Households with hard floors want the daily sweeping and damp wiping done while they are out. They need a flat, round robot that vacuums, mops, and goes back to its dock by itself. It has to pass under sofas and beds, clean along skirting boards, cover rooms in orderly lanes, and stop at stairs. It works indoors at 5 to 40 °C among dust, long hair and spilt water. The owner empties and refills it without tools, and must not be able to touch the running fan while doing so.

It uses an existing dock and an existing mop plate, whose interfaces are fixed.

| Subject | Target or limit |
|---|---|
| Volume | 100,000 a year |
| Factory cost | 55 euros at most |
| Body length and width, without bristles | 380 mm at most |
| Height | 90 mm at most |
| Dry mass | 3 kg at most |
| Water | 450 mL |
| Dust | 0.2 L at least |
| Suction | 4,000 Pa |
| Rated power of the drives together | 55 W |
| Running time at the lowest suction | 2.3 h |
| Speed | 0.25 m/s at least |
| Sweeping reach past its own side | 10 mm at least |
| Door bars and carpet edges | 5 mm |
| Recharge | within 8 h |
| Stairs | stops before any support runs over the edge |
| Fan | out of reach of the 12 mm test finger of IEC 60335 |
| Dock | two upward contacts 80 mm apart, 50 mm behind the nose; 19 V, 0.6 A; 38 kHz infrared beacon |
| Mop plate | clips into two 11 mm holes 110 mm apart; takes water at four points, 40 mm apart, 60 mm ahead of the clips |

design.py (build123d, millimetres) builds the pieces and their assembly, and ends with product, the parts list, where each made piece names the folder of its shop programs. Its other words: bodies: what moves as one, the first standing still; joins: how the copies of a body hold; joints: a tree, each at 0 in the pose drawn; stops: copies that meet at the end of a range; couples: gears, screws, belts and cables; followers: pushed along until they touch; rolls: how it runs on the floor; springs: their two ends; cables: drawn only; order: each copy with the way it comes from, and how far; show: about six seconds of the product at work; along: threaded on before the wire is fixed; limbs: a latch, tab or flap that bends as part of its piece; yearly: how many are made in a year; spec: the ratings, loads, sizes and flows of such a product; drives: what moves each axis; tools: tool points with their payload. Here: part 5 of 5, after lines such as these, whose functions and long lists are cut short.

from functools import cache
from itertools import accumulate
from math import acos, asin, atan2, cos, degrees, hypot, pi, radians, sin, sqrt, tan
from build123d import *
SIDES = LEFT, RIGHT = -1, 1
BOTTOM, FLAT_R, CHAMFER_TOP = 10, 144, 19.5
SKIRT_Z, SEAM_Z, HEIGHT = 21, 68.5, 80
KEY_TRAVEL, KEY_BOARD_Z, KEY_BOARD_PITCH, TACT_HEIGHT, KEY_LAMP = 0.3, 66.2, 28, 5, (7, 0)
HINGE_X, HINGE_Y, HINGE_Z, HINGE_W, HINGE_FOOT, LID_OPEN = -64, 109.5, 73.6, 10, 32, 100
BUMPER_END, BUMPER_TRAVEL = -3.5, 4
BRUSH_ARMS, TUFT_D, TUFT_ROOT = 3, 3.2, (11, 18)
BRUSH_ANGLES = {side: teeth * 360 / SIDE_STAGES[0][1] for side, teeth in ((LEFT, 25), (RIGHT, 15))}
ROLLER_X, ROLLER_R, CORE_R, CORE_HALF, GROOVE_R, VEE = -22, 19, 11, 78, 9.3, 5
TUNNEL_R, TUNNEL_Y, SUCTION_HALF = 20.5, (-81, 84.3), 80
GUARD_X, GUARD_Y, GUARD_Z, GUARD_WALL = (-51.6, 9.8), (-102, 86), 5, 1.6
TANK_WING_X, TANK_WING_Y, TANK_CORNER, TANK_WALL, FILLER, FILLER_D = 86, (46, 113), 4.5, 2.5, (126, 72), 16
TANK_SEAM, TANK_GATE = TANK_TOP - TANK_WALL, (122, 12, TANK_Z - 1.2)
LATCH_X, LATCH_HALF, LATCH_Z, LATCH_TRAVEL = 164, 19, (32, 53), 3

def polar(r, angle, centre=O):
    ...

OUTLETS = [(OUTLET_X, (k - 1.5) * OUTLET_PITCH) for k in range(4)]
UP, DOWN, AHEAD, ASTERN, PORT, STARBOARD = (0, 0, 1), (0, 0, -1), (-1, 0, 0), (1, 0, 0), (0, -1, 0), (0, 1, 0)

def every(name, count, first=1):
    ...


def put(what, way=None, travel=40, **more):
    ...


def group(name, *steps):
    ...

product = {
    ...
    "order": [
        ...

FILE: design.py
        group("water tank", put("Tank-1"), put("Valve-1", DOWN), put("Elbow-1", DOWN), put(every("Elbow screw", 2), DOWN), put("@tank foot", DOWN),
              put("Latch spring-1", UP, 50), put("Latch-1", UP, 50), put("Tank lid-1", UP), put("Fill plug-1", UP)),
        put("@water tank", ASTERN, 100),
        put("@top", UP, 80), put(every("Shell screw", 6), DOWN), put(every("Bumper spring", 2), AHEAD),
        group("bumper unit", put("Window band-1"), put("Bumper rim-1", UP), put("Rub strip-1", DOWN)),
        put("@bumper unit", AHEAD, 180), put("Retainer-1", DOWN), put(every("Retainer screw", 6), DOWN),
        put("Battery pad-1", DOWN), put("Battery-1", DOWN), put("Battery coupler-1", DOWN), put("Battery panel-1", DOWN),
        group("roller brush", put("Roller core-1"), put("Bristle strip-1", DOWN), put("Bristle strip-2", UP), put("Roller blade-1", AHEAD), put("Roller blade-2", ASTERN),
              put("Drive end-1", PORT), put("Idle end-1", STARBOARD), put("Roller pin-1", STARBOARD), put("Bearing cap-1", STARBOARD)),
        put("@roller brush", turn={"at": [ROLLER_X, TUNNEL_Y[0] - 0.7, ROLLER_R], "axis": AHEAD, "angle": 8}, path=[[0, 8.5, -1.2], [0, 0, -50]]),
        group("roller guard", put("Guard-1"), put("Scraper-1", DOWN), put("Scraper bar-1", DOWN), put(every("Scraper screw", 3), DOWN)),
        put("@roller guard", turn={"at": [GUARD_X[1], 0, BOTTOM], "axis": PORT, "angle": 13}, path=[[-1.3, 0, -0.3], [0, 0, -40]]),
        *[step for n, s in enumerate(SIDES, 1) for step in (  # the tufts are laid in the mould before their hub is shot
            group(f"side brush {n}", put(f"Brush hub-{n}"), *[put(f"Tuft-{BRUSH_ARMS * (n - 1) + k + 1}", (*polar(1, BRUSH_ANGLES[s] + 360 * k / BRUSH_ARMS), 0)) for k in range(BRUSH_ARMS)]),
            put(f"@side brush {n}", DOWN))],
        put(every("Brush screw", 2), DOWN)],
    "show": [
        {"move": {"key": KEY_TRAVEL}, "seconds": 0.3},
        {"move": {"key": 0, "roll": 300, "left brush": 720, "right brush": 720, "roller": 2880, "blower": 7200, "pump": 1440}, "seconds": 2.5, "steady": True},
        {"move": {"bumper": BUMPER_TRAVEL}, "seconds": 0.2},
        {"move": {"bumper": 0, "roll": 150, "caster swivel": 180, "left brush": 1080, "right brush": 1080, "roller": 4320, "blower": 10800}, "seconds": 1.2},
        {"move": {"lid": LID_OPEN, "latch": LATCH_TRAVEL}, "seconds": 1},
        {"move": {"bin": 70, "tank": 90}, "seconds": 1}],
    "spec": {"size": [342, 344, HEIGHT], "grams": 2700, "volts": 14.4, "watts": 55, "run_hours": 2.3,
             "flows": [{"of": "water", "bar": 0.1, "in": [*FILLER, TANK_SEAM - 8], "out": [*OUTLETS[0], BOTTOM + 1], "bore": 1}]},
}
